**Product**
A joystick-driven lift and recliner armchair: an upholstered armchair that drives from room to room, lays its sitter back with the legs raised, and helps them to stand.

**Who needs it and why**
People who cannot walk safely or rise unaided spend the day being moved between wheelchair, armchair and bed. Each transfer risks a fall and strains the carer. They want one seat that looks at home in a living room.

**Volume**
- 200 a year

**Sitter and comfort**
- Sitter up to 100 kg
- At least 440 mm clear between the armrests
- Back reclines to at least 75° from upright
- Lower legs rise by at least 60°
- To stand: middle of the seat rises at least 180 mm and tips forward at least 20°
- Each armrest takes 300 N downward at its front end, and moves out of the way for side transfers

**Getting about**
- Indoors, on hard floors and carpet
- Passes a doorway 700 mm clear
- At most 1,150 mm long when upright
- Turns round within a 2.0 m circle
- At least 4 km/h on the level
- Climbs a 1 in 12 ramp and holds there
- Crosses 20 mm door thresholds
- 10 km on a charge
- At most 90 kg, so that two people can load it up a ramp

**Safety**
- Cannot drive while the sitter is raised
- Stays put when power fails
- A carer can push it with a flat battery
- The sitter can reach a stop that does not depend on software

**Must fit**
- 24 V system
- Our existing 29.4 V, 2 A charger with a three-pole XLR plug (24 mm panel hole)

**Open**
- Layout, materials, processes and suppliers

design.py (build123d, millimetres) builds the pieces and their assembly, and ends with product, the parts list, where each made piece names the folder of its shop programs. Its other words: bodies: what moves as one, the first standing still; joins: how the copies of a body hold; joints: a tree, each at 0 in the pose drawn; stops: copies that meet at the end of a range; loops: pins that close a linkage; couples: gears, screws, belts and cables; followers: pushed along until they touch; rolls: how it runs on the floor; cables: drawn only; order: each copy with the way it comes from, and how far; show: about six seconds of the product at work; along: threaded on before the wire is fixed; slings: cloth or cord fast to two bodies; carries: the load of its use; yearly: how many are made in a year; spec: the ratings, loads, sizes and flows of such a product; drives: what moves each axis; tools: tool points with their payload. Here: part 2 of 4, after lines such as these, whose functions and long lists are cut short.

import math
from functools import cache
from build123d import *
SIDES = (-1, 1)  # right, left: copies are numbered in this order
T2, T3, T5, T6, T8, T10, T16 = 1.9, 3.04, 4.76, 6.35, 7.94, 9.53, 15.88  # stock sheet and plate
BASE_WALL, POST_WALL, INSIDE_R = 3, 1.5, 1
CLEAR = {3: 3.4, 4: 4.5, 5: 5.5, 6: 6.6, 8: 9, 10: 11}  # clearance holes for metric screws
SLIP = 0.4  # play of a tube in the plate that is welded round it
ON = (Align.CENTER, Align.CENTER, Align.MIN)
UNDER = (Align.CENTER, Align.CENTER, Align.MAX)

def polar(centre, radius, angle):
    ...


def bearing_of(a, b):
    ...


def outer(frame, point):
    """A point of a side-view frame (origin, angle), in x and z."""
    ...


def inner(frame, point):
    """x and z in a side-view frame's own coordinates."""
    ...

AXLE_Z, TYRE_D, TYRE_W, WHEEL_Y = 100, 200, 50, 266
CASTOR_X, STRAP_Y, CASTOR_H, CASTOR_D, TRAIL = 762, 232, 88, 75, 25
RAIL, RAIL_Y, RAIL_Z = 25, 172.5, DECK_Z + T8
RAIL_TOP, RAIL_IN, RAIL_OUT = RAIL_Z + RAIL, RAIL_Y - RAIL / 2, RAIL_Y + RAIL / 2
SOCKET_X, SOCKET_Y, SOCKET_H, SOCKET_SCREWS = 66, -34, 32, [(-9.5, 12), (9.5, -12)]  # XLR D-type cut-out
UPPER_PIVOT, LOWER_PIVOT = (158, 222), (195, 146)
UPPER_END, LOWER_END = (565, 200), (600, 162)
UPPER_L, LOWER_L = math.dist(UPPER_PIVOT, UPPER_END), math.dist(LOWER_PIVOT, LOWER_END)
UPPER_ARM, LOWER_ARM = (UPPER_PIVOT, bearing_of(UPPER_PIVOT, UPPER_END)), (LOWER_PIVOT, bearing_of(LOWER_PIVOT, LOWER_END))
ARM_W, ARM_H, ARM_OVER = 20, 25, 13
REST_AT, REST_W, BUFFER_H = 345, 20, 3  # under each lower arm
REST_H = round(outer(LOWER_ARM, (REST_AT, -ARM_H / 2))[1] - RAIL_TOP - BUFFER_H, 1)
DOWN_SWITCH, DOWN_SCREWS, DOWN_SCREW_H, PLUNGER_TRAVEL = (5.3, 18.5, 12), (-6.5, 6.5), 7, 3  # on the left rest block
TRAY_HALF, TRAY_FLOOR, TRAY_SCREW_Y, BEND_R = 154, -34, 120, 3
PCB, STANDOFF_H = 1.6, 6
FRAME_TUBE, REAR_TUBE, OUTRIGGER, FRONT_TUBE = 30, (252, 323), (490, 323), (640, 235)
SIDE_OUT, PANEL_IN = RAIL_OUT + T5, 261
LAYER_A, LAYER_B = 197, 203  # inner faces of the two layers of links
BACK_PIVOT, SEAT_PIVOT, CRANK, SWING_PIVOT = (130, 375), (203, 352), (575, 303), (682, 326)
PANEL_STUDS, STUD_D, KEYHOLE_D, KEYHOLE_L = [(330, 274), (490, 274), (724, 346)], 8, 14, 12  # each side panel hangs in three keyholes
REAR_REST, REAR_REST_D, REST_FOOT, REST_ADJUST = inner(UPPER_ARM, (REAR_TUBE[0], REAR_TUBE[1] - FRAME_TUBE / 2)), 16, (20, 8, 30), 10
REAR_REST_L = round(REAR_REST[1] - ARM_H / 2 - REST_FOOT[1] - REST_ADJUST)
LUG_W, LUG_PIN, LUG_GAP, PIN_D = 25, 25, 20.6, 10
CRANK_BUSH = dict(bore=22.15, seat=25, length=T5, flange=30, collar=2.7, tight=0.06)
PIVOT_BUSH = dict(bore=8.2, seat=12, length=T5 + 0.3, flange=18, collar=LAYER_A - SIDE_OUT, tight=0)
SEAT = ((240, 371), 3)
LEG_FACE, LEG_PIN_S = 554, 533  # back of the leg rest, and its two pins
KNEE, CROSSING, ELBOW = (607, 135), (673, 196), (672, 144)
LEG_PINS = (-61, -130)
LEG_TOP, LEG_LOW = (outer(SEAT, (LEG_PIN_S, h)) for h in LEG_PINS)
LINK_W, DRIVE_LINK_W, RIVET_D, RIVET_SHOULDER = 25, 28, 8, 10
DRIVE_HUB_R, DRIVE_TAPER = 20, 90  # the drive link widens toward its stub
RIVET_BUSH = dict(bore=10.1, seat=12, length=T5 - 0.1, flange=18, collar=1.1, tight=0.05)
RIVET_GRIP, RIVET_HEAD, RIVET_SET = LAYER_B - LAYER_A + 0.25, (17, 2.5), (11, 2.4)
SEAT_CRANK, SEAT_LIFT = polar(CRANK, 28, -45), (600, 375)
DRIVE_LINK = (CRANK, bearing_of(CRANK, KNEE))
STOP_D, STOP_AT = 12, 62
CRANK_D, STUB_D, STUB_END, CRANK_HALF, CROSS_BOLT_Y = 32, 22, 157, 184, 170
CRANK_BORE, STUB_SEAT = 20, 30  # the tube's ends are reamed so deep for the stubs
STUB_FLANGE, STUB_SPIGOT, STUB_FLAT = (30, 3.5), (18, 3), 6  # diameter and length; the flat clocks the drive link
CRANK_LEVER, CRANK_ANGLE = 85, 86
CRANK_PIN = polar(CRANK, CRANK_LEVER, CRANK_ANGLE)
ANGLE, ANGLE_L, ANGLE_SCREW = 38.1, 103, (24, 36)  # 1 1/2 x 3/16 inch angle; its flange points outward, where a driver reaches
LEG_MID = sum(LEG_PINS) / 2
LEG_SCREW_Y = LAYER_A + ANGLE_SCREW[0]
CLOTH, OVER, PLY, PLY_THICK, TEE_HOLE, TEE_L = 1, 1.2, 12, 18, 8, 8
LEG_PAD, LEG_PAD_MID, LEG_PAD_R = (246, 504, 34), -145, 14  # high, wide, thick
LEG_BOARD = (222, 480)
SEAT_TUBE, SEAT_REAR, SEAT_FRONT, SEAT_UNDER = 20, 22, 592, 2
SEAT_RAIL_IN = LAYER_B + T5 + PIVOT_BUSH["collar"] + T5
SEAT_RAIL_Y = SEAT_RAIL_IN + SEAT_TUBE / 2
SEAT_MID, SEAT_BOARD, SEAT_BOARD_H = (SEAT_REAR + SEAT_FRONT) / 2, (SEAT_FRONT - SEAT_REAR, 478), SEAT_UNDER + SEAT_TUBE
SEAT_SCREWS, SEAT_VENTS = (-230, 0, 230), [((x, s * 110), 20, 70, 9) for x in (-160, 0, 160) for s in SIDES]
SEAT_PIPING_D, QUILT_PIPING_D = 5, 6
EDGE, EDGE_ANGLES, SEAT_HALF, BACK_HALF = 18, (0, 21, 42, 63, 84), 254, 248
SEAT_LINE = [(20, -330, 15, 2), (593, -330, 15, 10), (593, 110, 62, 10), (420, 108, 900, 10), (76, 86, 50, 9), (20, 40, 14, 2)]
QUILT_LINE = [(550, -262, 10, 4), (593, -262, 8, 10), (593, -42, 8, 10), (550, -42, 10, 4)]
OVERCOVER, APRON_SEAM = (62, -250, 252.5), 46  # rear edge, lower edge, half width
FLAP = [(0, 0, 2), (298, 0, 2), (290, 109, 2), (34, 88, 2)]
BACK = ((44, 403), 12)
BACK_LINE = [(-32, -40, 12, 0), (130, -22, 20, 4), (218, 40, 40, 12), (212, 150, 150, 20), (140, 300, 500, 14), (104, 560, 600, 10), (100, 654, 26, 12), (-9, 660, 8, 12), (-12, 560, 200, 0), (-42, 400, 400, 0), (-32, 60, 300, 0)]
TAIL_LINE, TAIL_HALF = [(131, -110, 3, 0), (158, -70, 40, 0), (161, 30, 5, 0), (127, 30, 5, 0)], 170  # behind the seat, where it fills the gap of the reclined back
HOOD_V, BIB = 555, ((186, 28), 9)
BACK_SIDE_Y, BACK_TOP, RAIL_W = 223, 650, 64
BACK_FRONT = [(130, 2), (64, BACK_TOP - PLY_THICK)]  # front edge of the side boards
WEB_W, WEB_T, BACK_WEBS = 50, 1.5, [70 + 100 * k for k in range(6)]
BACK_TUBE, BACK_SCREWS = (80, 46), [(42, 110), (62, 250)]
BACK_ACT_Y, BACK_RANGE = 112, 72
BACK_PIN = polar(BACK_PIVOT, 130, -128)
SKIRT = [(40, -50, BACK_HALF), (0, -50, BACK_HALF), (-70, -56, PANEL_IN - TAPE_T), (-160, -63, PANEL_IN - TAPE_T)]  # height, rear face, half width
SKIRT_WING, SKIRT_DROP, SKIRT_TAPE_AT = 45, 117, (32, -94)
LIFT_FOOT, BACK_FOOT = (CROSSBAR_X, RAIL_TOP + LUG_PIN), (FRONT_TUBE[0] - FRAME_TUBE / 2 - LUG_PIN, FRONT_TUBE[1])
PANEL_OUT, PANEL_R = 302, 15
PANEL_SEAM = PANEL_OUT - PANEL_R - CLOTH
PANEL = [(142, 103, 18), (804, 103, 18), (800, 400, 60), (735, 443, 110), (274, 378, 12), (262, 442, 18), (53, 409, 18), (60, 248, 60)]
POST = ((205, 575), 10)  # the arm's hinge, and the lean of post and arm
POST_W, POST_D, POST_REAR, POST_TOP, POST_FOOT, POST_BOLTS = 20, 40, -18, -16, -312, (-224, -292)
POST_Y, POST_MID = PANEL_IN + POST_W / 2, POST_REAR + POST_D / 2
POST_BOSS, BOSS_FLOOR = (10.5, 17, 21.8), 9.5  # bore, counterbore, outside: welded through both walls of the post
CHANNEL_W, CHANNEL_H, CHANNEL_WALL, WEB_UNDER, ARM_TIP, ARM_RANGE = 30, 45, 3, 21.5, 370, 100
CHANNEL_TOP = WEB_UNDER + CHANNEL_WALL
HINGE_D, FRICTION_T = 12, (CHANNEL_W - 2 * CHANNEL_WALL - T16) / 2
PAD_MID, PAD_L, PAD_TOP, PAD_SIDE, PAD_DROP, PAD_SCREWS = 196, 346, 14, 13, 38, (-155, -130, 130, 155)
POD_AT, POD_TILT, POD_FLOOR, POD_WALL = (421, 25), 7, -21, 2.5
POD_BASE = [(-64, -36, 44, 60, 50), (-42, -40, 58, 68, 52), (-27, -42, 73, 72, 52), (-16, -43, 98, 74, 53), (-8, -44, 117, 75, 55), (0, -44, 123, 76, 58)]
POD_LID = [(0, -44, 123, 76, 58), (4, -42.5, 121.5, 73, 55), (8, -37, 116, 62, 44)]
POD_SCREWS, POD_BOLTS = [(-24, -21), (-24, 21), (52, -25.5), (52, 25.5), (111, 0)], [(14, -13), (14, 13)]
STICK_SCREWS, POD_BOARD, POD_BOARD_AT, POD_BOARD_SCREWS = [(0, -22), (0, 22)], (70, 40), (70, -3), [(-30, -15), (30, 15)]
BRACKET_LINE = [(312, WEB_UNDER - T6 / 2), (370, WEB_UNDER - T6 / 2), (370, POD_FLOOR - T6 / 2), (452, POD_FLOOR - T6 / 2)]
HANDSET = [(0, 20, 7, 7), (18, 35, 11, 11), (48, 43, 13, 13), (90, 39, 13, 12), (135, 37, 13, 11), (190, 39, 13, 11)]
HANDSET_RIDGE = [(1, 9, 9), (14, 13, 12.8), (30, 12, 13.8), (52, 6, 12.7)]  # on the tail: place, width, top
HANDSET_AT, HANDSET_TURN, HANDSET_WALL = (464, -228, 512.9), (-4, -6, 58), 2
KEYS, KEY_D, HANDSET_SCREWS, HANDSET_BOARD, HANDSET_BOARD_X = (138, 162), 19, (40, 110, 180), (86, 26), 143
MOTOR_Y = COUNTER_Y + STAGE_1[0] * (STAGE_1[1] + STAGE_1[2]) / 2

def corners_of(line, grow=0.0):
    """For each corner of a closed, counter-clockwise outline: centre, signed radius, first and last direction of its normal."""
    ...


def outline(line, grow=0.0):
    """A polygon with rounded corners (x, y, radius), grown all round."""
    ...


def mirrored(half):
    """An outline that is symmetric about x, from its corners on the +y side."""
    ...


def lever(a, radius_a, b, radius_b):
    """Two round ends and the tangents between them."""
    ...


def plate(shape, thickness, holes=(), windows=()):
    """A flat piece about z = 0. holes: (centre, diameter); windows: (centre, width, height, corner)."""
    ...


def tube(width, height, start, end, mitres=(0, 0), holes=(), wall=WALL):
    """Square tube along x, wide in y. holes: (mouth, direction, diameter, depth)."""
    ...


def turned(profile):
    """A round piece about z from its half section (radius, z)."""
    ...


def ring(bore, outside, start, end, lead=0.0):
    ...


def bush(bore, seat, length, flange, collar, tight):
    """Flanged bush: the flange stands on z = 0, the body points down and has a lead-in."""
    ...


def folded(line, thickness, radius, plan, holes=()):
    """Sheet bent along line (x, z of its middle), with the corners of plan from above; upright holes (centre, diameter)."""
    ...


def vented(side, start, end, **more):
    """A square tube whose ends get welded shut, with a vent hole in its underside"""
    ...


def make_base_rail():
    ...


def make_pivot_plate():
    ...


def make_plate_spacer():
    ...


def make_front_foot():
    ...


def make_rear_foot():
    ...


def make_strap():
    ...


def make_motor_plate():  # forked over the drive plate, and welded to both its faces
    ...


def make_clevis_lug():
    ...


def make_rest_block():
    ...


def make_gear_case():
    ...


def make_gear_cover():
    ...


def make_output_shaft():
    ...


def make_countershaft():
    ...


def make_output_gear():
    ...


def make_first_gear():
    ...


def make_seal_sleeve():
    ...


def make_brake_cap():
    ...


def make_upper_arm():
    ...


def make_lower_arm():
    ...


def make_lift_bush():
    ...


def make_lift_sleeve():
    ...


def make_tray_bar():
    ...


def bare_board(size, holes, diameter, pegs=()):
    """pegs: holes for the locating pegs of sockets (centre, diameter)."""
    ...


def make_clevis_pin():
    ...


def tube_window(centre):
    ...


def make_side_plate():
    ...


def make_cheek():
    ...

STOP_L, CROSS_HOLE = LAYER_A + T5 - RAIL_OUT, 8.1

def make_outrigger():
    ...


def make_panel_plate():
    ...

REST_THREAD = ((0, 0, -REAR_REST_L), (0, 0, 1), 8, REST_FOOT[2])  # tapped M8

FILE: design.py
def make_rear_rest():
    with BuildPart() as part:
        with Locations(REST_THREAD[0]):
            Cylinder(REAR_REST_D / 2, 2 * REAR_REST_L, align=ON)
            Cylinder(REST_THREAD[2] / 2, REST_THREAD[3], align=ON, mode=Mode.SUBTRACT)
        split(bisect_by=Plane.XY.rotated((0, UPPER_ARM[1], 0)), keep=Keep.BOTTOM)
    return part.part


def rest_foot():
    diameter, height, stem = REST_FOOT
    return turned([(0, 0), (diameter / 2 - 1, 0), (diameter / 2, 1), (diameter / 2, height), (4, height), (4, height + stem), (0, height + stem)])


def make_stop_pin():
    return ring(0, STOP_D, 0, STOP_L)


def make_crank_bush():
    return bush(**CRANK_BUSH)


def make_pivot_bush():
    return bush(**PIVOT_BUSH)


def make_crank_tube():
    floor = CRANK_HALF - STUB_SEAT
    with BuildPart() as part:
        end = [(CRANK_BORE / 2, floor - 0.45), (STUB_D / 2 - 0.25, floor), (STUB_D / 2, floor), (STUB_D / 2, CRANK_HALF), (CRANK_D / 2, CRANK_HALF)]
        add(turned(end + [(r, -z) for r, z in reversed(end)]))
        with Locations(*[Plane((0, 0, s * CROSS_BOLT_Y), z_dir=(1, 0, 0)) for s in SIDES]):
            Hole(CROSS_HOLE / 2)
    return part.part


def make_crank_lever():
    return plate(lever((0, 0), 26, (CRANK_LEVER, 0), 14), T5, [((0, 0), CRANK_D + SLIP), ((CRANK_LEVER, 0), PIN_D + 0.3)])


STUB_R, STUB_NECK, STUB_TIP = STUB_D / 2 - 0.03, LAYER_A - STUB_FLANGE[1], LAYER_A + STUB_SPIGOT[1]
STUB_PROFILE = [(0, STUB_END), (STUB_R - 1, STUB_END), (STUB_R, STUB_END + 1), (STUB_R, STUB_NECK), (STUB_FLANGE[0] / 2, STUB_NECK), (STUB_FLANGE[0] / 2, LAYER_A),
                (STUB_SPIGOT[0] / 2, LAYER_A), (STUB_SPIGOT[0] / 2, STUB_TIP), (0, STUB_TIP)]


def make_stub_axle():  # a fillet weld round its flange and a plug weld over its spigot hold the drive link
    with BuildPart() as part:
        add(turned(STUB_PROFILE))
        with Locations((STUB_FLAT, 0, LAYER_A)):
            Box(STUB_D, STUB_D, STUB_SPIGOT[1], align=(Align.MIN, Align.CENTER, Align.MIN), mode=Mode.SUBTRACT)
        with Locations(Plane((0, 0, CROSS_BOLT_Y), z_dir=(1, 0, 0))):
            Hole(CROSS_HOLE / 2)
    return part.part


def make_drive_link():
    knee, ear, waist = inner(DRIVE_LINK, KNEE), inner(DRIVE_LINK, SEAT_CRANK), (DRIVE_TAPER, 0)
    with BuildSketch() as seat:  # for the stub's spigot and its flat
        Circle(STUB_SPIGOT[0] / 2 + 0.1)
        split(bisect_by=Plane.YZ.offset(STUB_FLAT + 0.1), keep=Keep.BOTTOM)
        fillet(seat.vertices(), 0.5)
    with BuildSketch() as shape:
        add(lever((0, 0), DRIVE_HUB_R, waist, DRIVE_LINK_W / 2))
        add(lever(waist, DRIVE_LINK_W / 2, knee, DRIVE_LINK_W / 2))
        add(lever((0, 0), DRIVE_HUB_R, ear, 13))
        add(seat.sketch, rotation=-DRIVE_LINK[1], mode=Mode.SUBTRACT)
    return plate(shape.sketch, T5, [(knee, RIVET_D + 0.1), (ear, RIVET_D + 0.1)])


def link(pins, diameters):
    """A flat link along x from its first pin to its last, cranked a little through those between."""
    frame = (pins[0], bearing_of(pins[0], pins[-1]))
    local = [inner(frame, p) for p in pins]
    with BuildSketch() as shape:
        for a, b in zip(local, local[1:]):
            add(lever(a, LINK_W / 2, b, LINK_W / 2))
    return plate(shape.sketch, T5, list(zip(local, diameters)))


def make_swing_link():
    return link([SWING_PIVOT, CROSSING, ELBOW], [PIVOT_BUSH["seat"] + 0.25, RIVET_D + 0.1, RIVET_D + 0.1])


def make_upper_scissor():
    return link([KNEE, CROSSING, LEG_TOP], [RIVET_BUSH["seat"]] * 3)


def make_lower_scissor():
    return link([ELBOW, LEG_LOW], [RIVET_BUSH["seat"]] * 2)


def make_seat_link():
    return link([SEAT_CRANK, SEAT_LIFT], [RIVET_BUSH["seat"], PIVOT_BUSH["seat"] + 0.25])


def rivet_profile(tail):
    """Shoulder rivet: the shoulder stands on z = 0, the shank goes down through one link and ends in tail."""
    head = RIVET_GRIP + RIVET_HEAD[1]
    return [*tail, (RIVET_D / 2, 0), (RIVET_SHOULDER / 2, 0), (RIVET_SHOULDER / 2, RIVET_GRIP), (RIVET_HEAD[0] / 2, RIVET_GRIP), (RIVET_HEAD[0] / 2, head - 1), (RIVET_HEAD[0] / 2 - 1, head), (0, head)]


def make_rivet():
    r, low = RIVET_SET[0] / 2, -T5 - RIVET_SET[1]
    return turned(rivet_profile([(0, low), (r, low), (r, -T5), (RIVET_D / 2, -T5)]))


def make_rivet_bush():
    return bush(**RIVET_BUSH)


LEG_BRACKET_HOLES = [((LEG_FACE - LEG_PIN_S, 0, h - LEG_MID), (0, 1, 0), RIVET_D + 0.1, T5) for h in LEG_PINS] + [((0, ANGLE_SCREW[0], s * ANGLE_SCREW[1]), (1, 0, 0), CLEAR[6], T5) for s in SIDES]


def make_leg_bracket():
    with BuildPart() as part:
        with BuildSketch():
            Polygon((0, 0), (ANGLE, 0), (ANGLE, T5), (T5, T5), (T5, ANGLE), (0, ANGLE), align=None)
        extrude(amount=ANGLE_L / 2, both=True)
        for mouth, direction, diameter, depth in LEG_BRACKET_HOLES:
            with Locations(Plane(mouth, z_dir=direction)):
                Cylinder(diameter / 2, depth, align=ON, mode=Mode.SUBTRACT)
    return part.part


# ---------------------------------------------------------------- upholstery
def rim_points(line):
    """Points round a cushion's side face: place, direction of the normal, height of the crown."""
    arcs, spots = corners_of(line), []
    for k, (centre, radius, a0, a1) in enumerate(arcs):
        count = 2 * math.ceil(max(abs(a1 - a0) / 36, abs(math.radians(a1 - a0) * radius) / 70))
        spots += [(polar(centre, radius, a0 + (a1 - a0) * i / count), a0 + (a1 - a0) * i / count, k if 2 * i == count else None) for i in range(count + 1)]
        following = arcs[(k + 1) % len(arcs)]
        gap = math.dist(spots[-1][0], polar(*following[:3]))
        count, start = max(math.ceil(gap / 45), 2), spots[-1][0]
        spots += [(polar(start, gap * (1 - math.cos(math.pi * i / count)) / 2, a1 + 90), a1, None) for i in range(1, count)]
    run = [0.0]
    for a, b in zip(spots, spots[1:] + spots[:1]):
        run.append(run[-1] + math.dist(polar(a[0], EDGE / 2, a[1]), polar(b[0], EDGE / 2, b[1])))
    marks = [(s, line[spot[2]][3]) for s, spot in zip(run, spots) if spot[2] is not None]
    marks = [(marks[-1][0] - run[-1], marks[-1][1]), *marks, (marks[0][0] + run[-1], marks[0][1])]

    def crown(s):
        (s0, c0), (s1, c1) = next(pair for pair in zip(marks, marks[1:]) if s <= pair[1][0])
        return c0 + (c1 - c0) * (1 - math.cos(math.pi * (s - s0) / (s1 - s0))) / 2

    return [(p, a, crown(s)) for s, (p, a, _) in zip(run, spots)], run


@cache
def cushion(line, half, grow=0.0):
    """A padded body, lofted across its width (z): flat side faces, round edges and a crown. grow adds a layer all round."""
    spots, run = rim_points(list(line))
    flat, radius = half - EDGE, EDGE + grow
    rows = [(flat * f, radius, f) for f in (0.25, 0.5, 0.7, 0.84, 0.92, 0.965)]
    rows += [(flat + radius * math.sin(math.radians(a)), radius * math.cos(math.radians(a)), 1) for a in EDGE_ANGLES]
    rows = [(-z, out, f) for z, out, f in reversed(rows)] + [(0, radius, 0)] + rows
    sections = [Wire([Edge.make_spline([(*polar(p, out + crown * (1 - f * f) * (1 - f ** 8), a), z) for p, a, crown in spots], periodic=True, parameters=run)]) for z, out, f in rows]
    with BuildPart() as part:
        loft([Face(s) for s in sections])
    return part.part


def block(low, high):
    return Solid.make_box(*(b - a for a, b in zip(low, high)), Plane(low))


def skin(shape, inside, thickness, low, high):
    """The cloth that lies on shape(inside), trimmed to the box from low to high."""
    with BuildPart() as part:
        add(shape(inside + thickness) & block(low, high))
        add(shape(inside), mode=Mode.SUBTRACT)
    return part.part


FAR = 1000


def seat_form(grow):
    return cushion(tuple(SEAT_LINE), SEAT_HALF, grow)


def quilt_form(grow):
    return cushion(tuple(QUILT_LINE), SEAT_HALF, grow)


def back_form(grow):
    return cushion(tuple(BACK_LINE), BACK_HALF, grow)


def tail_form(grow):
    return cushion(tuple(TAIL_LINE), TAIL_HALF, grow)


def bib_form(grow):
    return cushion(tuple((*inner(BIB, c[:2]), *c[2:]) for c in BACK_LINE), BACK_HALF, grow)


SEAT_RAIL = dict(width=SEAT_TUBE, height=SEAT_TUBE, start=SEAT_REAR, end=SEAT_FRONT, holes=[((SEAT_MID + x, 0, SEAT_TUBE / 2), (0, 0, -1), 3.8, 5) for x in SEAT_SCREWS])
SEAT_BAR, BACK_CROSS = vented(SEAT_TUBE, -SEAT_RAIL_IN, SEAT_RAIL_IN), vented(FRAME_TUBE, T3 - BACK_SIDE_Y, BACK_SIDE_Y - T3, wall=BASE_WALL)


def make_seat_rail():
    return tube(**SEAT_RAIL)


def make_seat_bar():
    return tube(**SEAT_BAR)


def make_seat_hinge():
    s, h = inner(SEAT, SEAT_PIVOT)
    rear, front, top = SEAT_REAR, SEAT_REAR + SEAT_TUBE + 22, SEAT_UNDER
    shape = outline([(s - 13, h - 14, 12), (s + 20, h - 14, 20), (front, -12, 6), (front, top + 14, 3), (rear + SEAT_TUBE, top + 14, 1), (rear + SEAT_TUBE, top, 1), (rear - 2, top, 1), (rear - 2, -2, 1), (s - 13, h + 14, 12)])
    return plate(shape, T5, [((s, h), PIVOT_BUSH["seat"] + 0.25)])


def make_seat_tab():
    s, h = inner(SEAT, SEAT_LIFT)
    return plate(outline([(s - 14, h - 13, 12), (s + 14, h - 13, 12), (s + 22, SEAT_UNDER + 14, 2), (s - 22, SEAT_UNDER + 14, 2)]), T5, [((s, h), 8.2)])


def make_seat_board():  # it keeps the sitter off the crank; the slots let the foam breathe
    return plate(RectangleRounded(*SEAT_BOARD, 8), PLY, [((x, s * SEAT_RAIL_Y), 5.2) for x in SEAT_SCREWS for s in SIDES], SEAT_VENTS)


def seat_room():
    half, top = SEAT_RAIL_IN + SEAT_TUBE + 0.3, SEAT_BOARD_H + PLY
    with BuildPart() as part:
        add(block((SEAT_REAR - 0.3, -1, -half), (SEAT_FRONT + 0.3, top, half)))
        with Locations(*[(SEAT_MID + x, top, s * SEAT_RAIL_Y) for x in SEAT_SCREWS for s in SIDES]):
            Box(12, 10, 12)  # room for the screws' heads
    return part.part


def seat_pad():
    return seat_form(-CLOTH) & block((-FAR, 0, -FAR), (FAR, FAR, FAR))


def make_seat_foam():
    with BuildPart() as part:
        add(seat_pad())
        add(seat_room(), mode=Mode.SUBTRACT)
    return part.part


def make_seat_cover():
    return skin(seat_form, -CLOTH, CLOTH, (-FAR, 0, -FAR), (FAR, FAR, FAR))


def make_seat_hem():
    """The cover's hem turns in under the seat's frame, where hook-and-loop tape holds it"""
    rear, front, inside, slit = SEAT_LINE[0][0] - EDGE, SEAT_LINE[1][0] + EDGE, SEAT_REAR + SEAT_TUBE, SEAT_REAR - 4
    crown = [(front, 1.5 * EDGE - SEAT_HALF, 50), (front + 1.7 * SEAT_LINE[1][3], 0, 2600), (front, SEAT_HALF - 1.5 * EDGE, 50)]
    rim = [(rear, -SEAT_HALF, EDGE), (front, -SEAT_HALF, EDGE), *crown, (front, SEAT_HALF, EDGE), (rear, SEAT_HALF, EDGE)]
    half = [(SEAT_FRONT - SEAT_TUBE, SEAT_RAIL_IN + 1, 5), (slit, SEAT_RAIL_IN + 1, 2), (slit, LAYER_A - 4, 2), (inside, LAYER_A - 4, 2)]  # open round the seat's hinges
    with BuildSketch() as shape:
        add(outline(rim))
        add(outline(mirrored(half)), mode=Mode.SUBTRACT)
    return plate(shape.sketch, CLOTH)


def side_face(half, grow=0.0):
    """Where a cushion's flat side lies."""
    return half - EDGE + (EDGE + grow) * math.sin(math.radians(EDGE_ANGLES[-1]))


def piping(line, diameter):
    """Covered cord along an open, counter-clockwise line with rounded corners (x, y, radius)."""
    arcs = [[polar(c, r, a) for a in (a0, (a0 + a1) / 2, a1)] for c, r, a0, a1 in corners_of(line)[1:-1]]
    with BuildPart() as part:
        with BuildLine():
            end = line[0][:2]
            for arc in arcs:
                Line(end, arc[0])
                ThreePointArc(*arc)
                end = arc[2]
            Line(end, line[-1][:2])
        with BuildSketch(Plane(line[0][:2], z_dir=polar((0, 0), 1, bearing_of(*line[:2])))):
            Circle(diameter / 2)
        sweep()
    return part.part


def seat_piping():
    """In the seam between the seat's top and its side."""
    return piping([(589, 4, 1), (589, 106, 58), (420, 104, 900), (78, 82, 46), (24, 38, 10), (24, 8, 1)], SEAT_PIPING_D)


def quilt_piping():
    """In the seam down both sides of the leg rest's pad and along its lower edge; x points down."""
    side = side_face(SEAT_HALF) + QUILT_PIPING_D / 2
    return piping([(44, -side, 1), (282.5, -side, 21), (298, 0, 3700), (282.5, side, 21), (44, side, 1)], QUILT_PIPING_D)


def make_seat_overcover():
    return skin(seat_form, 0, OVER, (OVERCOVER[0], APRON_SEAM, -OVERCOVER[2]), (FAR, FAR, OVERCOVER[2]))


def make_apron():
    """The overcover's front panel: it hangs from the seat's edge, and the leg rest lifts it."""
    return skin(seat_form, 0, OVER, (SEAT_FRONT - 20, OVERCOVER[1], -OVERCOVER[2]), (FAR, APRON_SEAM, OVERCOVER[2]))


def make_side_flap():
    return plate(outline(FLAP), OVER)


def make_leg_board():
    holes = [((a * ANGLE_SCREW[1] + LEG_MID - LEG_PAD_MID, b * LEG_SCREW_Y), TEE_HOLE) for a in SIDES for b in SIDES]
    return plate(RectangleRounded(*LEG_BOARD, 8), PLY, holes)


def make_leg_lining():
    holes = [((a * ANGLE_SCREW[1] + LEG_MID - LEG_PAD_MID, b * LEG_SCREW_Y), 8) for a in SIDES for b in SIDES]
    return plate(RectangleRounded(*LEG_PAD[:2], LEG_PAD_R + 4), CLOTH, holes)


def leg_form(grow, foot=0.0):
    with BuildPart() as part:
        with BuildSketch(Plane.XY.offset(-foot)):
            RectangleRounded(LEG_PAD[0] + 2 * grow, LEG_PAD[1] + 2 * grow, LEG_PAD_R + 4 + grow)
        extrude(amount=foot + LEG_PAD[2] + grow)
        fillet(part.edges().group_by(Axis.Z)[-1], LEG_PAD_R + grow)
    return part.part


def leg_room():
    return extrude(RectangleRounded(LEG_BOARD[0] + 0.4, LEG_BOARD[1] + 0.4, 8), PLY)


def make_leg_foam():
    room = leg_room()
    with BuildPart() as part:
        add(leg_form(-CLOTH))
        add(room, mode=Mode.SUBTRACT)
    return part.part


def make_leg_cover():
    return skin(leg_form, -CLOTH, CLOTH, (-FAR, -FAR, 0), (FAR, FAR, FAR))


QUILT_BACK = LEG_FACE + CLOTH + LEG_PAD[2]


def make_quilt_foam():
    with BuildPart() as part:
        add(quilt_form(-CLOTH) & block((QUILT_BACK, -FAR, -FAR), (FAR, FAR, FAR)))
    return part.part


def make_quilt_cover():
    return skin(quilt_form, -CLOTH, CLOTH, (QUILT_BACK, -FAR, -FAR), (FAR, FAR, FAR))


# The back's frame: two plywood sides, a rail on their top and one let into their rear edge
TOP_RAIL_U, LOW_RAIL_V, BACK_RAIL_HALF, RAIL_HOLE = 1, 2, BACK_SIDE_Y + PLY_THICK, (3.8, 7.2)
RAIL_SCREWS = [(s * (BACK_SIDE_Y + PLY_THICK / 2), k * 16) for s in SIDES for k in SIDES]
BACK_PILOTS = [((TOP_RAIL_U + RAIL_W / 2 + k * 16, BACK_TOP - PLY_THICK, 0), (0, -1, 0), 2.4, 24) for k in SIDES] + [((TOP_RAIL_U + PLY_THICK, LOW_RAIL_V + RAIL_W / 2 + k * 16, 0), (1, 0, 0), 2.4, 24) for k in SIDES]


def back_side_blank():
    u, v = TOP_RAIL_U + PLY_THICK, LOW_RAIL_V + RAIL_W + 4
    shape = outline([(u, LOW_RAIL_V, 1), (*BACK_FRONT[0], 4), (*BACK_FRONT[1], 1), (TOP_RAIL_U, BACK_TOP - PLY_THICK, 1), (TOP_RAIL_U, v, 1), (u, v, 4)])
    return plate(shape, PLY_THICK, [(p, TEE_HOLE) for p in BACK_SCREWS])


def make_back_side():
    with BuildPart() as part:
        add(back_side_blank())
        for mouth, direction, diameter, depth in BACK_PILOTS:
            with Locations(Plane(mouth, z_dir=direction)):
                Cylinder(diameter / 2, depth, align=ON, mode=Mode.SUBTRACT)
    return part.part


def make_back_rail():
    with BuildPart() as part:
        Box(2 * BACK_RAIL_HALF, RAIL_W, PLY_THICK)
        with Locations(*[(*p, PLY_THICK / 2) for p in RAIL_SCREWS]):
            CounterSinkHole(RAIL_HOLE[0] / 2, RAIL_HOLE[1] / 2, counter_sink_angle=90)
    return part.part


def make_back_web():  # woven polyester without stretch, pulled taut and stapled
    return plate(RectangleRounded(2 * BACK_RAIL_HALF, WEB_W, 1), WEB_T)


def make_back_tube():
    return tube(**BACK_CROSS)


def make_back_plate():
    shape = outline([(56, 22, 8), (104, 22, 8), (78, 266, 12), (46, 266, 12), (24, 100, 20)])
    return plate(shape, T3, [(p, CLEAR[6]) for p in BACK_SCREWS])


def make_back_bracket():
    pivot = inner(BACK, BACK_PIVOT)
    return plate(lever(BACK_TUBE, 29, pivot, 17), T5, [(pivot, PIVOT_BUSH["seat"] + 0.25)], [tube_window(BACK_TUBE)])


def make_back_lever():
    pin = inner(BACK, BACK_PIN)
    return plate(lever(BACK_TUBE, 29, pin, 13), T5, [(pin, PIN_D + 0.3)], [tube_window(BACK_TUBE)])


def back_room():
    (u0, v0), (u1, v1) = BACK_FRONT
    front = lambda v: u0 + (u1 - u0) * (v - v0) / (v1 - v0) + WEB_T + 0.02
    with BuildPart() as part:
        with BuildSketch():
            Polygon((-1, -1), (front(-1), -1), (front(v1), v1), (front(v1), BACK_TOP), (-1, BACK_TOP), align=None)
        extrude(amount=BACK_SIDE_Y + PLY_THICK, both=True)
    return part.part


def back_pad():
    return back_form(-CLOTH) & block((TOP_RAIL_U, 0, -FAR), (FAR, FAR, FAR))


def make_back_foam():
    with BuildPart() as part:
        add(back_pad())
        add(back_room(), mode=Mode.SUBTRACT)
    return part.part


def make_back_cover():
    return skin(back_form, -CLOTH, CLOTH, (0, 0, -FAR), (FAR, FAR, FAR))


BACK_HEM = (BACK_TOP, round(side_face(BACK_HALF, -CLOTH) - BACK_SIDE_Y, 1))


def make_back_hem():  # the cover's hem turns in over a side board's rear edge, and is stapled there
    return plate(RectangleRounded(*BACK_HEM, 1), CLOTH)


def make_tail_foam():
    with BuildPart() as part:
        add(tail_form(-CLOTH) & block((-FAR, -FAR, -FAR), (FAR, 0, FAR)))
    return part.part


def make_tail_cover():
    return skin(tail_form, -CLOTH, CLOTH, (-FAR, -FAR, -FAR), (FAR, 0, FAR))


def make_rear_flap():
    return skin(back_form, -CLOTH, CLOTH, (-FAR, 0, -FAR), (0, FAR, FAR))


def make_hood():
    return skin(back_form, 0, OVER, (-FAR, HOOD_V, -FAR), (FAR, FAR, FAR))


def make_back_overcover():
    return skin(bib_form, OVER, OVER, (0, 0, -FAR), (FAR, FAR, FAR))


def skirt_form(grow):
    with BuildPart() as part:
        for v, rear, half in SKIRT:
            with BuildSketch(Plane.XZ.offset(-v)):
                with Locations((rear - grow, 0)):
                    RectangleRounded(200, 2 * (half + grow), EDGE + grow, align=(Align.MIN, Align.CENTER))
        loft(ruled=True)
    return part.part


def make_skirt():
    return skin(skirt_form, -CLOTH, CLOTH, (-FAR, -SKIRT_DROP, -FAR), (SKIRT_WING, -0.01, FAR))


# Side panels: drawn in x and z, with their own z pointing outward from the lining
SLOT_FOOT = POST_FOOT - KEYHOLE_L - 5
PANEL_STOP = -135  # on the post's rear face: this screw's head keeps the panel down in its keyholes


def post_slot(play):
    return outline([(*outer(POST, (a, b)), 4) for a, b in ((POST_REAR - play, SLOT_FOOT), (POST_REAR + POST_D + play, SLOT_FOOT), (POST_REAR + POST_D + play, 0), (POST_REAR - play, 0))])


def panel_core():
    """The panel's outline inside its cloth, open where the post stands."""
    def mouth(a, edge):
        (a0, b0), (a1, b1) = (inner(POST, corner[:2]) for corner in edge)
        return *outer(POST, (a, b0 + (b1 - b0) * (a - a0) / (a1 - a0))), 2

    rear, front = POST_REAR - 0.5, POST_REAR + POST_D + 0.5
    notch = [mouth(front, PANEL[3:5]), (*outer(POST, (front, SLOT_FOOT)), 4), (*outer(POST, (rear, SLOT_FOOT)), 4), mouth(rear, PANEL[5:7])]
    return outline(PANEL[:4] + notch + PANEL[6:], -CLOTH)


def make_panel_board():
    return plate(panel_core(), PLY, [(p, TEE_HOLE) for p in PANEL_STUDS], [((420, 185), 300, 70, 30), ((690, 210), 110, 120, 30)])


def make_panel_lining():
    return plate(panel_core(), CLOTH, [(p, 8) for p in PANEL_STUDS])


def panel_form(grow, side):
    """side -1: the right panel, which faces its own +z; the left one is its mirror."""
    with BuildPart() as part:
        extrude(Plane.XY.offset(CLOTH + PLY) * outline(PANEL, grow), PANEL_OUT - PANEL_IN - CLOTH - PLY + grow)
        fillet(part.edges().group_by(Axis.Z)[-1], PANEL_R + CLOTH + grow)
        if side > 0:
            mirror(about=Plane.YZ, mode=Mode.REPLACE)
    return part.part


def panel_groove(side):
    with BuildPart() as part:
        extrude(post_slot(0.5), POST_W + 0.5)
        if side > 0:
            mirror(about=Plane.YZ, mode=Mode.REPLACE)
    return part.part


def panel_foam(side):
    with BuildPart() as part:
        add(panel_form(-CLOTH, side))
        add(panel_groove(side), mode=Mode.SUBTRACT)
    return part.part


def panel_cover(side):
    return skin(lambda grow: panel_form(grow, side), -CLOTH, CLOTH, (-FAR, -FAR, PANEL_SEAM - PANEL_IN - 1), (FAR, FAR, FAR))


def make_right_panel_foam():
    return panel_foam(-1)


def make_left_panel_foam():
    return panel_foam(1)


def make_right_panel_cover():
    return panel_cover(-1)


def make_left_panel_cover():
    return panel_cover(1)


BOXING_W = PANEL_SEAM - PANEL_IN - 1
BOXING_ENDS = polar(PANEL[5], 54, bearing_of(PANEL[5], PANEL[6])), polar(PANEL[5], 22, bearing_of(PANEL[5], PANEL[4]))  # behind the post, and in front of it


def make_panel_boxing():
    """The cloth strip round the panel's edge, from behind the post to the front of it."""
    corner, before, after = PANEL[5], PANEL[4], PANEL[6]
    start, end = BOXING_ENDS
    with BuildPart() as part:
        with BuildSketch():
            add(outline(PANEL))
            add(outline(PANEL, -CLOTH), mode=Mode.SUBTRACT)
            cuts = [polar(end, d, bearing_of(corner, before) + 90) for d in (-5, 5)], [polar(start, d, bearing_of(corner, after) + 90) for d in (-5, 5)]
            Polygon(*cuts[0], polar(corner, 20, 50), *cuts[1], align=None, mode=Mode.SUBTRACT)
        extrude(amount=BOXING_W / 2, both=True)
    return part.part


# ---------------------------------------------------------------- armrests
ARM_POST = dict(width=POST_D, height=POST_W, start=POST_FOOT, end=POST_TOP, wall=POST_WALL,
                holes=[*[((b, 0, POST_W / 2), (0, 0, -1), POST_BOSS[2] + 0.2, POST_W + 8) for b in POST_BOLTS], ((PANEL_STOP, POST_D / 2, 0), (0, -1, 0), 4.4, 5)])
BOSS_PROFILE = [(POST_BOSS[0] / 2, 0), (POST_BOSS[2] / 2, 0), (POST_BOSS[2] / 2, POST_W), (POST_BOSS[1] / 2, POST_W), (POST_BOSS[1] / 2, BOSS_FLOOR), (POST_BOSS[0] / 2, BOSS_FLOOR)]


def make_arm_post():
    return tube(**ARM_POST)


def make_post_boss():
    return turned(BOSS_PROFILE)


def make_post_head():
    rear, front, inset = POST_REAR, POST_REAR + POST_D, 3
    shape = outline([(rear + inset, POST_TOP - 30, 2), (front - inset, POST_TOP - 30, 2), (front - inset, POST_TOP, 0.5), (front, POST_TOP, 0.5), (front, WEB_UNDER, 1), (3, WEB_UNDER, 8),
                     (rear, 11, 14), (rear, POST_TOP, 0.5), (rear + inset, POST_TOP, 0.5)])
    return plate(shape, T16, [((0, 0), HINGE_D + 0.1)])


ARM_HEEL, FRICTION = POST_REAR, (HINGE_D + 0.3, 28)
CHANNEL_HOLES = [((0, -CHANNEL_W / 2, CHANNEL_TOP), (0, 1, 0), HINGE_D + 0.1, CHANNEL_W)] + [((PAD_MID + a, 0, 0), (0, 0, 1), CLEAR[5], CHANNEL_WALL) for a in PAD_SCREWS[1:]]


def make_arm_channel():
    with BuildPart() as part:
        with BuildSketch(Plane.YZ.offset(ARM_HEEL)):
            Rectangle(CHANNEL_W, CHANNEL_H, align=(Align.CENTER, Align.MIN))
            with Locations((0, CHANNEL_WALL)):
                Rectangle(CHANNEL_W - 2 * CHANNEL_WALL, CHANNEL_H, align=(Align.CENTER, Align.MIN), mode=Mode.SUBTRACT)
        extrude(amount=ARM_TIP - ARM_HEEL)
        for mouth, direction, diameter, depth in CHANNEL_HOLES:
            with Locations(Plane(mouth, z_dir=direction)):
                Cylinder(diameter / 2, depth, align=ON, mode=Mode.SUBTRACT)
    return part.part


HINGE_HALF = CHANNEL_W / 2 - 0.4  # shorter than the channel is wide, so that its screws squeeze the washers


def make_hinge_sleeve():  # tapped M8 through
    return ring(8, HINGE_D, -HINGE_HALF, HINGE_HALF, 0.5)


def make_friction_washer():
    return ring(*FRICTION, 0, FRICTION_T)


def make_pad_strip():  # tapped M5
    return plate(RectangleRounded(PAD_L - 16, 18, 4), T6, [((a, 0), 5) for a in PAD_SCREWS])


def pad_form():
    inside, outside = -CHANNEL_W / 2, CHANNEL_W / 2 + PAD_SIDE
    with BuildPart() as part:
        for x, shrink in ((-1, 6), (-0.975, 2.5), (-0.92, 0.6), (-0.6, 0), (0, 0), (0.6, 0), (0.92, 0.6), (0.975, 2.5), (1, 6)):
            with BuildSketch(Plane.YZ.offset(x * PAD_L / 2)):
                add(outline([(inside, -PAD_DROP, 1), (outside - shrink, -PAD_DROP, 5), (outside - shrink, PAD_TOP - shrink, 13), (inside, PAD_TOP - shrink, 6)]))
        loft(ruled=True)
    return part.part


def pad_room():
    with BuildPart() as part:
        with Locations((0, CHANNEL_W / 2, 0)):
            Box(2 * PAD_L, 2 * CHANNEL_W, 2 * PAD_DROP, align=(Align.CENTER, Align.MAX, Align.MAX))
        with BuildSketch():
            RectangleRounded(PAD_L - 15.6, 18.4, 4)
        extrude(amount=T6)
    return part.part


def make_arm_pad():
    """Integral-skin foam over the channel's top and outer side (+y); turned round, it fits the other arm."""
    with BuildPart() as part:
        add(pad_form())
        add(pad_room(), mode=Mode.SUBTRACT)
    return part.part


# ---------------------------------------------------------------- joystick pod and handset
POD = (POD_AT, POD_TILT)
POD_SOLE = Plane(Rot(0, POD_TILT, 0) * Pos(0, 0, POD_FLOOR - POD_AT[1]))  # level with the arm, on the bracket
LID_UNDER, POD_LEAD = POD_LID[-1][0] - POD_WALL, (0, -25)
HORN = (18, 0)  # on the pod board
POD_CHIN = Plane((57, 0, -42), z_dir=(0.8, 0, -0.6))
STICK_FLANGE = -1  # the joystick's flange hangs under the lid's bosses


BRACKET_PLAN = mirrored([(BRACKET_LINE[-1][0], 23, 6), (BRACKET_LINE[1][0] + 34, 23, 8), (BRACKET_LINE[1][0] + 18, 11.5, 8), (BRACKET_LINE[0][0], 11.5, 2)])
BRACKET_HOLES = [((PAD_MID + a, 0), CLEAR[5]) for a in PAD_SCREWS[2:]] + [((POD_AT[0] + x, y), CLEAR[5]) for x, y in POD_BOLTS]
BRACKET_R, LEAD_HOLE = 11, (-3, 9)  # the hole's height and diameter, for the joystick's lead

def make_pod_bracket():
    with BuildPart() as part:
        add(folded(BRACKET_LINE, T6, BRACKET_R, BRACKET_PLAN, BRACKET_HOLES))
        with Locations(Plane((BRACKET_LINE[1][0], 0, LEAD_HOLE[0]), z_dir=(1, 0, 0))):
            Hole(LEAD_HOLE[1] / 2, T6)
    return part.part


def egg(rear, front, rear_width, front_width):
    return lever((rear + rear_width / 2, 0), rear_width / 2, (front - front_width / 2, 0), front_width / 2)


def pod_form(rows, wall=0.0, lift=0.0):
    with BuildPart() as part:
        for z, rear, front, rear_width, front_width in rows:
            with BuildSketch(Plane.XY.offset(z + lift)):
                add(egg(rear + wall, front - wall, rear_width - 2 * wall, front_width - 2 * wall))
        loft()
    return part.part


def make_pod_base():
    with BuildPart() as part:
        add(pod_form(POD_BASE))
        split(bisect_by=POD_SOLE)
        add(pod_form(POD_BASE, POD_WALL, POD_WALL).split(POD_SOLE.offset(POD_WALL + 0.5)), mode=Mode.SUBTRACT)
        with BuildPart(mode=Mode.PRIVATE) as posts:
            with Locations(*POD_SCREWS):
                Cylinder(5, 70, align=UNDER)
            with Locations(POD_CHIN.offset(-8)):
                Cylinder(11, 12, align=ON)
            add(pod_form(POD_BASE, 1, 1).split(POD_SOLE.offset(1)), mode=Mode.INTERSECT)
        add(posts.part)
        with Locations(POD_SOLE.offset(1)):
            with Locations(*POD_BOLTS):
                Cylinder(6, 10, align=ON)
        with Locations(POD_SOLE):
            with Locations(*POD_BOLTS):
                Hole(3, 9.5)  # for M5 inserts
        with Locations(*[(*p, -3) for p in POD_SCREWS]):
            Cylinder(3.2, 70, align=UNDER, mode=Mode.SUBTRACT)
            Hole(1.65, 5)
        with BuildSketch(Plane((POD_BOARD_AT[0] + HORN[0], HORN[1], -6))):  # sound slot under the horn
            SlotOverall(9, 5)
        extrude(amount=-30, mode=Mode.SUBTRACT)
        with Locations(POD_CHIN.offset(-5.5)):  # the recess in the chin is blind, since the charger plugs in at the rear
            Cylinder(8.5, 12, align=ON, mode=Mode.SUBTRACT)
        with Locations(Plane((-36, *POD_LEAD), z_dir=(1, 0, 0))):
            Hole(3.2, 9)
    return part.part


KEYPAD = (42, 108, 44, 36)


def make_pod_lid():
    top, board_top = POD_LID[-1][0], POD_BOARD_AT[1] + PCB
    with BuildPart() as part:
        add(pod_form(POD_LID))
        add(pod_form([(-0.5, *POD_LID[0][1:]), (2.5, *POD_LID[1][1:]), (LID_UNDER, *POD_LID[2][1:])], POD_WALL), mode=Mode.SUBTRACT)
        add(turned([(0, top - 1), (31, top - 1), (27, top + 4), (0, top + 4)]))
        for places, foot, radius, pilot in ((POD_SCREWS, 0, 3.8, 2.4), (STICK_SCREWS, STICK_FLANGE, 3.4, 2.4), ([(POD_BOARD_AT[0] + x, y) for x, y in POD_BOARD_SCREWS], board_top, 2.8, 1.8)):
            with Locations(*[(*p, foot) for p in places]):
                Cylinder(radius, LID_UNDER + 0.5 - foot, align=ON)
                Cylinder(pilot / 2, LID_UNDER + 1.3 - foot, align=ON, mode=Mode.SUBTRACT)
        Hole(17.7)
        extrude(Plane.XY.offset(top - 0.4) * egg(KEYPAD[0] - 0.3, KEYPAD[1] + 0.3, KEYPAD[2] + 0.6, KEYPAD[3] + 0.6), 1, mode=Mode.SUBTRACT)
        with Locations((56, 0, top)):  # slot for the keypad's tail
            Box(2, 22, 10, mode=Mode.SUBTRACT)
    return part.part


def keypad():
    with BuildPart() as part:
        extrude(egg(*KEYPAD), 0.6)
        with BuildSketch():
            with Locations((66, 0), (97, 0)):
                SlotOverall(20, 9, rotation=90)
            with Locations((81.5, -10), (81.5, 10)):
                Circle(5.5)
            with Locations(*[(53, 5 * k) for k in range(-2, 3)]):
                Rectangle(6, 3.4)
        extrude(amount=1.4)
    return part.part


STICK_PIVOT = 6


def joystick():
    top = POD_LID[-1][0] + 4
    with BuildPart() as part:
        with BuildSketch(Plane.XY.offset(STICK_FLANGE)):
            RectangleRounded(36, 53, 8)
            with Locations(*STICK_SCREWS):
                Circle(1.6, mode=Mode.SUBTRACT)
        extrude(amount=-2)
        with Locations((0, 0, STICK_FLANGE)):
            Box(32, 32, 28, align=UNDER)
        add(turned([(0, STICK_FLANGE), (17.4, STICK_FLANGE), (17.4, top), (0, top)]))
        add(turned([(0, STICK_PIVOT), (3.2, STICK_PIVOT), (8, top + 1), (0, top + 1)]), mode=Mode.SUBTRACT)
        with Locations((0, 0, STICK_PIVOT)):
            Sphere(5.05, mode=Mode.SUBTRACT)
    return part.part


def gaiter():
    z = POD_LID[-1][0] + 4
    with BuildPart() as part:
        with BuildSketch(Plane.XZ):
            with BuildLine():
                Spline((22, z), (22.5, z + 2.5), (18.5, z + 4.5), (19, z + 7.5), (15.5, z + 10), (14, z + 14), (9, z + 18), (3, z + 20))
                Polyline((3, z + 20), (3, z + 18.5), (8.5, z + 16.5), (12.5, z + 13), (16, z), (22, z))
            make_face()
        revolve(axis=Axis.Z)
    return part.part


def stick():
    with BuildPart() as part:
        with BuildSketch(Plane.XZ):
            with BuildLine():
                Spline((3, 32.2), (5, 35), (6.5, 43), (9, 54), (7.5, 61), (0, 64), tangents=((1, 0.5), (-1, 0)))
                Polyline((0, 64), (0, STICK_PIVOT), (3, STICK_PIVOT), (3, 32.2))
            make_face()
        revolve(axis=Axis.Z)
        with Locations((0, 0, STICK_PIVOT)):
            Sphere(5)
    return part.part


def make_pod_board():
    return bare_board(POD_BOARD, POD_BOARD_SCREWS, 2.4)


def handset_form(wall):
    rows = [(HANDSET[0][0] + wall, *HANDSET[0][1:]), *HANDSET[1:-1], (HANDSET[-1][0] - wall, *HANDSET[-1][1:])]
    with BuildPart() as part:
        for x, width, below, above in rows:
            with BuildSketch(Plane.YZ.offset(x)):
                with Locations((0, (above - below) / 2)):
                    RectangleRounded(width - 2 * wall, above + below - 2 * wall, min(0.8 * above, 4 + (HANDSET[-1][0] - x) / 22) - wall)
        loft()
    return part.part


HANDSET_DECK, HANDSET_BOARD_Z = 9, -PCB  # underside of the face under the keys; underside of the board
SWITCH_Y, KEY_UNDER = 6, 2.2  # 0.2 over the switches


def make_handset_base():
    with BuildPart() as part:
        add(handset_form(0) - handset_form(HANDSET_WALL))
        split(bisect_by=Plane.XY, keep=Keep.BOTTOM)
        for x in HANDSET_SCREWS:
            top = HANDSET_BOARD_Z if abs(x - HANDSET_BOARD_X) < HANDSET_BOARD[0] / 2 else 0
            with Locations((x, 0, top)):
                Cylinder(4, 12 + top, align=UNDER)
                Hole(1.25, 20)
            with Locations((x, 0, -4)):
                Cylinder(2.5, 20, align=UNDER, mode=Mode.SUBTRACT)
        with Locations(Plane.YZ):
            Hole(3.5, 4)
    return part.part


def make_handset_top():
    with BuildPart() as part:
        for x, width, top in HANDSET_RIDGE:
            with BuildSketch(Plane.YZ.offset(x)):
                with Locations((0, top - width / 2)):
                    Circle(width / 2)
        loft()
        add(handset_form(0))
        add(handset_form(HANDSET_WALL), mode=Mode.SUBTRACT)
        split(bisect_by=Plane.XY)
        for x in HANDSET_SCREWS:
            with Locations((x, 0)):
                Cylinder(2.8, min(HANDSET, key=lambda row: abs(row[0] - x))[3] - 1.2, align=ON)
                Cylinder(0.9, 8, align=ON, mode=Mode.SUBTRACT)
        with Locations(*[(x, 0, HANDSET_DECK - 0.6) for x in KEYS]):
            Cylinder(KEY_D / 2 + 2, 1.6, align=ON)
            Hole(KEY_D / 2 + 0.3, 6)
        with Locations(Plane.YZ):
            Hole(3.5, 4)
    return part.part


def make_handset_key():
    """Silicone rocker: it stands on its middle post and tips onto one of two switches."""
    r, flange = KEY_D / 2, HANDSET_DECK - 0.6
    return turned([(0, 0), (1.5, 0), (1.8, KEY_UNDER), (r - 1.5, KEY_UNDER), (r - 1, flange - 1.5), (r + 1.6, flange - 1.5), (r + 1.6, flange), (r, flange), (r - 0.1, 11.6), (r - 1.2, 12.4), (0, 12.8)])


def make_handset_board():
    return bare_board(HANDSET_BOARD, [(x - HANDSET_BOARD_X, 0) for x in HANDSET_SCREWS[1:]], 2.4)


def cord_sleeve():
    return turned([(2, -4), (4.4, -4), (4.4, -2.1), (3.5, -2.1), (3.5, 0.1), (5.5, 0.1), (4.6, 12), (3.9, 12.4), (3, 26), (2, 26)])


def lead_plug():
    """The locking plug and socket that are moulded on the pod's lead, mated."""
    half = [(5, 0.5), (6, 0.5), (6, 4), (5.1, 4.5), (5.1, 6), (6, 6.5), (6, 9), (5.1, 9.5), (5.1, 11), (5.6, 11.5), (5.3, 21), (4, 22), (3.2, 31), (2.5, 31), (2.5, 24), (0, 24)]
    return turned([(r, -z) for r, z in reversed(half)] + half)


# ---------------------------------------------------------------- standard parts
def screw(d, length, head, key):
    """A socket screw from the half section of its head."""
    with BuildPart() as part:
        add(turned([(0, -length), (d / 2 - 0.4, -length), (d / 2, 0.4 - length), (d / 2, 0), *head, (0, head[-1][1])]))
        with BuildSketch(Plane.XY.offset(head[-1][1])):
            RegularPolygon(key / 2, 6, major_radius=False)
        extrude(amount=-0.55 * head[-1][1], mode=Mode.SUBTRACT)
    return part.part


def cap_screw(d, length):  # ISO 4762
    r = {3: 5.5, 4: 7, 5: 8.5, 6: 10, 8: 13, 10: 16}[d] / 2
    return screw(d, length, [(r, 0), (r, 0.9 * d), (r - 0.1 * d, d)], {3: 2.5, 4: 3, 5: 4, 6: 5, 8: 6, 10: 8}[d])


def button_screw(d, length):  # ISO 7380
    r, k = {3: 5.7, 4: 7.6, 5: 9.5, 6: 10.5, 8: 14, 10: 17.5}[d] / 2, 0.55 * d
    return screw(d, length, [(r, 0), (r, 0.15 * k), (0.9 * r, 0.4 * k), (0.45 * r, k)], {3: 2, 4: 2.5, 5: 3, 6: 4, 8: 5, 10: 6}[d])


def hexagon(flats, height):
    with BuildPart() as part:
        with BuildSketch():
            RegularPolygon(flats / 2, 6, major_radius=False)
        extrude(amount=height)
    return part.part


def hex_bolt(d, length):  # ISO 4017, M8
    return hexagon(13, 5.3) + ring(0, d, -length, 0)


def lock_nut(d):  # ISO 7040
    flats, body, top = {4: (7, 3.2, 5), 6: (10, 5.2, 7), 8: (13, 6.8, 9.2), 10: (16, 8.4, 11.4), 12: (18, 10.8, 14.4)}[d]
    return hexagon(flats, body) + turned([(0, body), (0.47 * flats, body), (0.4 * flats, top), (0, top)]) - ring(0, d, 0, top)


def plain_nut(d, flats, height):
    return hexagon(flats, height) - ring(0, d, 0, height)


def shoulder_screw():  # ISO 7379, 8 x 8 with M6; its shoulder ends on z = 0
    return screw(6, 11, [(STUD_D / 2, 0), (STUD_D / 2, 8), (6.5, 8), (6.5, 13), (6, 13.5)], 4)


def dome_nut():  # DIN 1587 M10
    return hexagon(16, 8) + turned([(0, 8), (7.6, 8), (7.6, 12.4), (6.6, 16.2), (3.8, 19), (0, 20)]) - ring(0, 10, 0, 12)


def tapping_screw(d, length):
    r = 0.95 * d
    with BuildPart() as part:
        add(turned([(0, -length), (0.1 * d, -length), (d / 2, 0.8 * d - length), (d / 2, 0), (r, 0), (r, 0.48 * d), (0.62 * d, 0.83 * d), (0, 0.83 * d)]))
        with Locations((0, 0, 0.83 * d)):
            for turn in (0, 90):
                Box(d, 0.22 * d, 0.8 * d, rotation=(0, 0, turn), mode=Mode.SUBTRACT)
    return part.part


def wood_screw(d, length):
    return turned([(0, -length), (0.15, -length), (d / 2, 1.2 * d - length), (d / 2, -d / 2), (d, 0), (0, 0)])


def tee_nut():
    return turned([(3, -TEE_L), (TEE_HOLE / 2, -TEE_L), (TEE_HOLE / 2, 0), (9.5, 0), (9.5, 1.2), (3, 1.2)])


def staple():
    return Box(12, 1, 10.6, align=UNDER) - Pos(0, 0, -0.6) * Box(10.6, 2, 11, align=UNDER)


def e_clip():  # DIN 6799 size 8
    return ring(8, 16, 0, 1) - Pos(8, 0, 0) * Box(16, 6.5, 4)


def inner_ring(size):
    return ring(size[0], size[1], 0, size[3])


def outer_ring(size):
    return ring(size[1] + 0.1, size[2], 0, size[3], 0.3)


# ---------------------------------------------------------------- places
def side_view(frame=((0, 0), 0), y=0.0):
    """For a piece drawn in a side view: its x and y lie in the frame, its z points to the sitter's right."""
    return Pos(frame[0][0], y, frame[0][1]) * Rot(0, -frame[1], 0) * Rot(90, 0, 0)


def upright(frame, y=0.0):
    """For a piece drawn with z up: its x lies along the frame."""
    return Pos(frame[0][0], y, frame[0][1]) * Rot(0, -frame[1], 0)


def across(point, y, way):
    """At point (x, z) and y, with the piece's z along +y or -y."""
    return Pos(point[0], y, point[1]) * Rot(-90 * way, 0, 0)


def link_view(a, b, y):
    return side_view((a, bearing_of(a, b)), y)


def gearbox(side):
    return Pos(0, 0, AXLE_Z) * Rot(0, 0, 90 + 90 * side) * Rot(90, 0, 0)


def motor_axis(side):
    return gearbox(side) * Pos(0, MOTOR_Y) * Rot(0, 0, 90 + 90 * side)


def castor(side):
    return Pos(CASTOR_X, side * STRAP_Y) * Rot(0, 0, 90)


def panel(side):
    return Pos(0, side * PANEL_IN) * Rot(0, 0, 90 + 90 * side) * Rot(90, 0, 0)


def spot(place, *point):
    return [round(v, 3) for v in (place * Pos(*point)).position]


def way(place, *direction):
    return [round(v, 4) for v in ((place * Pos(*direction)).position - place.position).normalized()]


FLIP, CROSSWISE = Rot(180, 0, 0), Rot(0, 0, 90)
TRAY = upright(LOWER_ARM)
TRAY_DECK = TRAY * Pos(0, 0, TRAY_FLOOR)
SEAT_UP, BACK_UP = upright(SEAT), upright(BACK)
LEG = SEAT_UP * Pos(LEG_FACE + CLOTH, 0, LEG_PAD_MID) * Location(Plane((0, 0, 0), x_dir=(0, 0, 1), z_dir=(1, 0, 0)))
POD_PLACE = upright(POST, -POST_Y) * upright(POD)
HANDSET_PLACE = Pos(*HANDSET_AT) * Rot(0, 0, HANDSET_TURN[2]) * Rot(0, HANDSET_TURN[1], 0) * Rot(HANDSET_TURN[0], 0, 0)
SOCKET = Pos(SOCKET_X, SOCKET_Y, RAIL_Z + SOCKET_H) * Rot(0, 0, -90) * Rot(90, 0, 0)
BACK_RAILS = [BACK_UP * Pos(TOP_RAIL_U + RAIL_W / 2, 0, BACK_TOP - PLY_THICK / 2) * CROSSWISE, BACK_UP * Pos(TOP_RAIL_U + PLY_THICK / 2, 0, LOW_RAIL_V + RAIL_W / 2) * Rot(0, -90, 0) * CROSSWISE]
BACK_EDGE = (BACK_FRONT[0], bearing_of(*BACK_FRONT) - 90)
WEB_PLACES = [BACK_UP * upright(BACK_EDGE) * Pos(WEB_T / 2, 0, v) * Rot(0, 90, 0) * CROSSWISE for v in BACK_WEBS]
FLAP_TOP, FLAP_Y, FLAP_LEAN = ((108, 101.4), bearing_of(SEAT_LINE[4], SEAT_LINE[3])), 251.1, 30  # the flap's seam in the seat's frame; it leans out over the panel
RIVETS = [KNEE, CROSSING, ELBOW, LEG_TOP, LEG_LOW, SEAT_CRANK]
# Bolted pivots: place, y of the bush's flange, and whether the bush points outward
PIVOTS = [(SWING_PIVOT, LAYER_A, 1), (SEAT_PIVOT, LAYER_A, 1), (BACK_PIVOT, LAYER_A, 1), (SEAT_LIFT, LAYER_B + T5, -1)]
# Lift pivots: place, thickness of the outer plate
LIFT_PIVOTS = [(UPPER_PIVOT, T3), (LOWER_PIVOT, T3), (UPPER_END, T5), (LOWER_END, T5)]
ARMS = [(UPPER_ARM, UPPER_L), (LOWER_ARM, LOWER_L)]
ACTUATOR_PINS = [(LIFT_FOOT, 0), (CRANK_PIN, 0), (BACK_FOOT, BACK_ACT_Y), (BACK_PIN, BACK_ACT_Y)]
LUG_Y = (LUG_GAP + T5) / 2
LEAD_PLUG = (225, -32)
DOWN_PLACE = TRAY * Pos(REST_AT + (REST_W + DOWN_SWITCH[0]) / 2, RAIL_Y, -ARM_H / 2 - REST_H)
PLUNGER_OUT = round(DOWN_PLACE.position.Z - RAIL_TOP - 0.02, 2)
REAR_RESTS = [upright(UPPER_ARM, s * RAIL_Y) * Pos(REAR_REST[0], 0) for s in SIDES]
SEAT_TAPES = [Pos(SEAT_MID, s * SEAT_RAIL_Y) for s in SIDES] + [Pos(SEAT_MID + s * (SEAT_BOARD[0] - SEAT_TUBE) / 2, 0) * CROSSWISE for s in SIDES]

if __name__ == "__main__":
    base_rail, pivot_plate, plate_spacer, front_foot, rear_foot, strap = make_base_rail(), make_pivot_plate(), make_plate_spacer(), make_front_foot(), make_rear_foot(), make_strap()
    motor_plate, clevis_lug, rest_block = make_motor_plate(), make_clevis_lug(), make_rest_block()
    gear_case, gear_cover, output_shaft, countershaft = make_gear_case(), make_gear_cover(), make_output_shaft(), make_countershaft()
    output_gear, first_gear, seal_sleeve, brake_cap = make_output_gear(), make_first_gear(), make_seal_sleeve(), make_brake_cap()
    upper_arm, lower_arm, lift_bush, lift_sleeve, tray_bar, clevis_pin = make_upper_arm(), make_lower_arm(), make_lift_bush(), make_lift_sleeve(), make_tray_bar(), make_clevis_pin()
    side_plate, cheek, outrigger, panel_plate, stop_pin = make_side_plate(), make_cheek(), make_outrigger(), make_panel_plate(), make_stop_pin()
    crank_bush, pivot_bush, crank_lever, stub_axle, rivet, rivet_bush = make_crank_bush(), make_pivot_bush(), make_crank_lever(), make_stub_axle(), make_rivet(), make_rivet_bush()
    drive_link, swing_link, upper_scissor, lower_scissor, seat_link, leg_bracket = make_drive_link(), make_swing_link(), make_upper_scissor(), make_lower_scissor(), make_seat_link(), make_leg_bracket()
    seat_rail, seat_bar, seat_hinge, seat_tab, side_flap = make_seat_rail(), make_seat_bar(), make_seat_hinge(), make_seat_tab(), make_side_flap()
    back_side, back_rail, back_web, back_plate, back_bracket, back_lever = make_back_side(), make_back_rail(), make_back_web(), make_back_plate(), make_back_bracket(), make_back_lever()
    panel_board, panel_lining, panel_boxing = make_panel_board(), make_panel_lining(), make_panel_boxing()
    arm_post, post_head, arm_channel, hinge_sleeve, friction_washer = make_arm_post(), make_post_head(), make_arm_channel(), make_hinge_sleeve(), make_friction_washer()
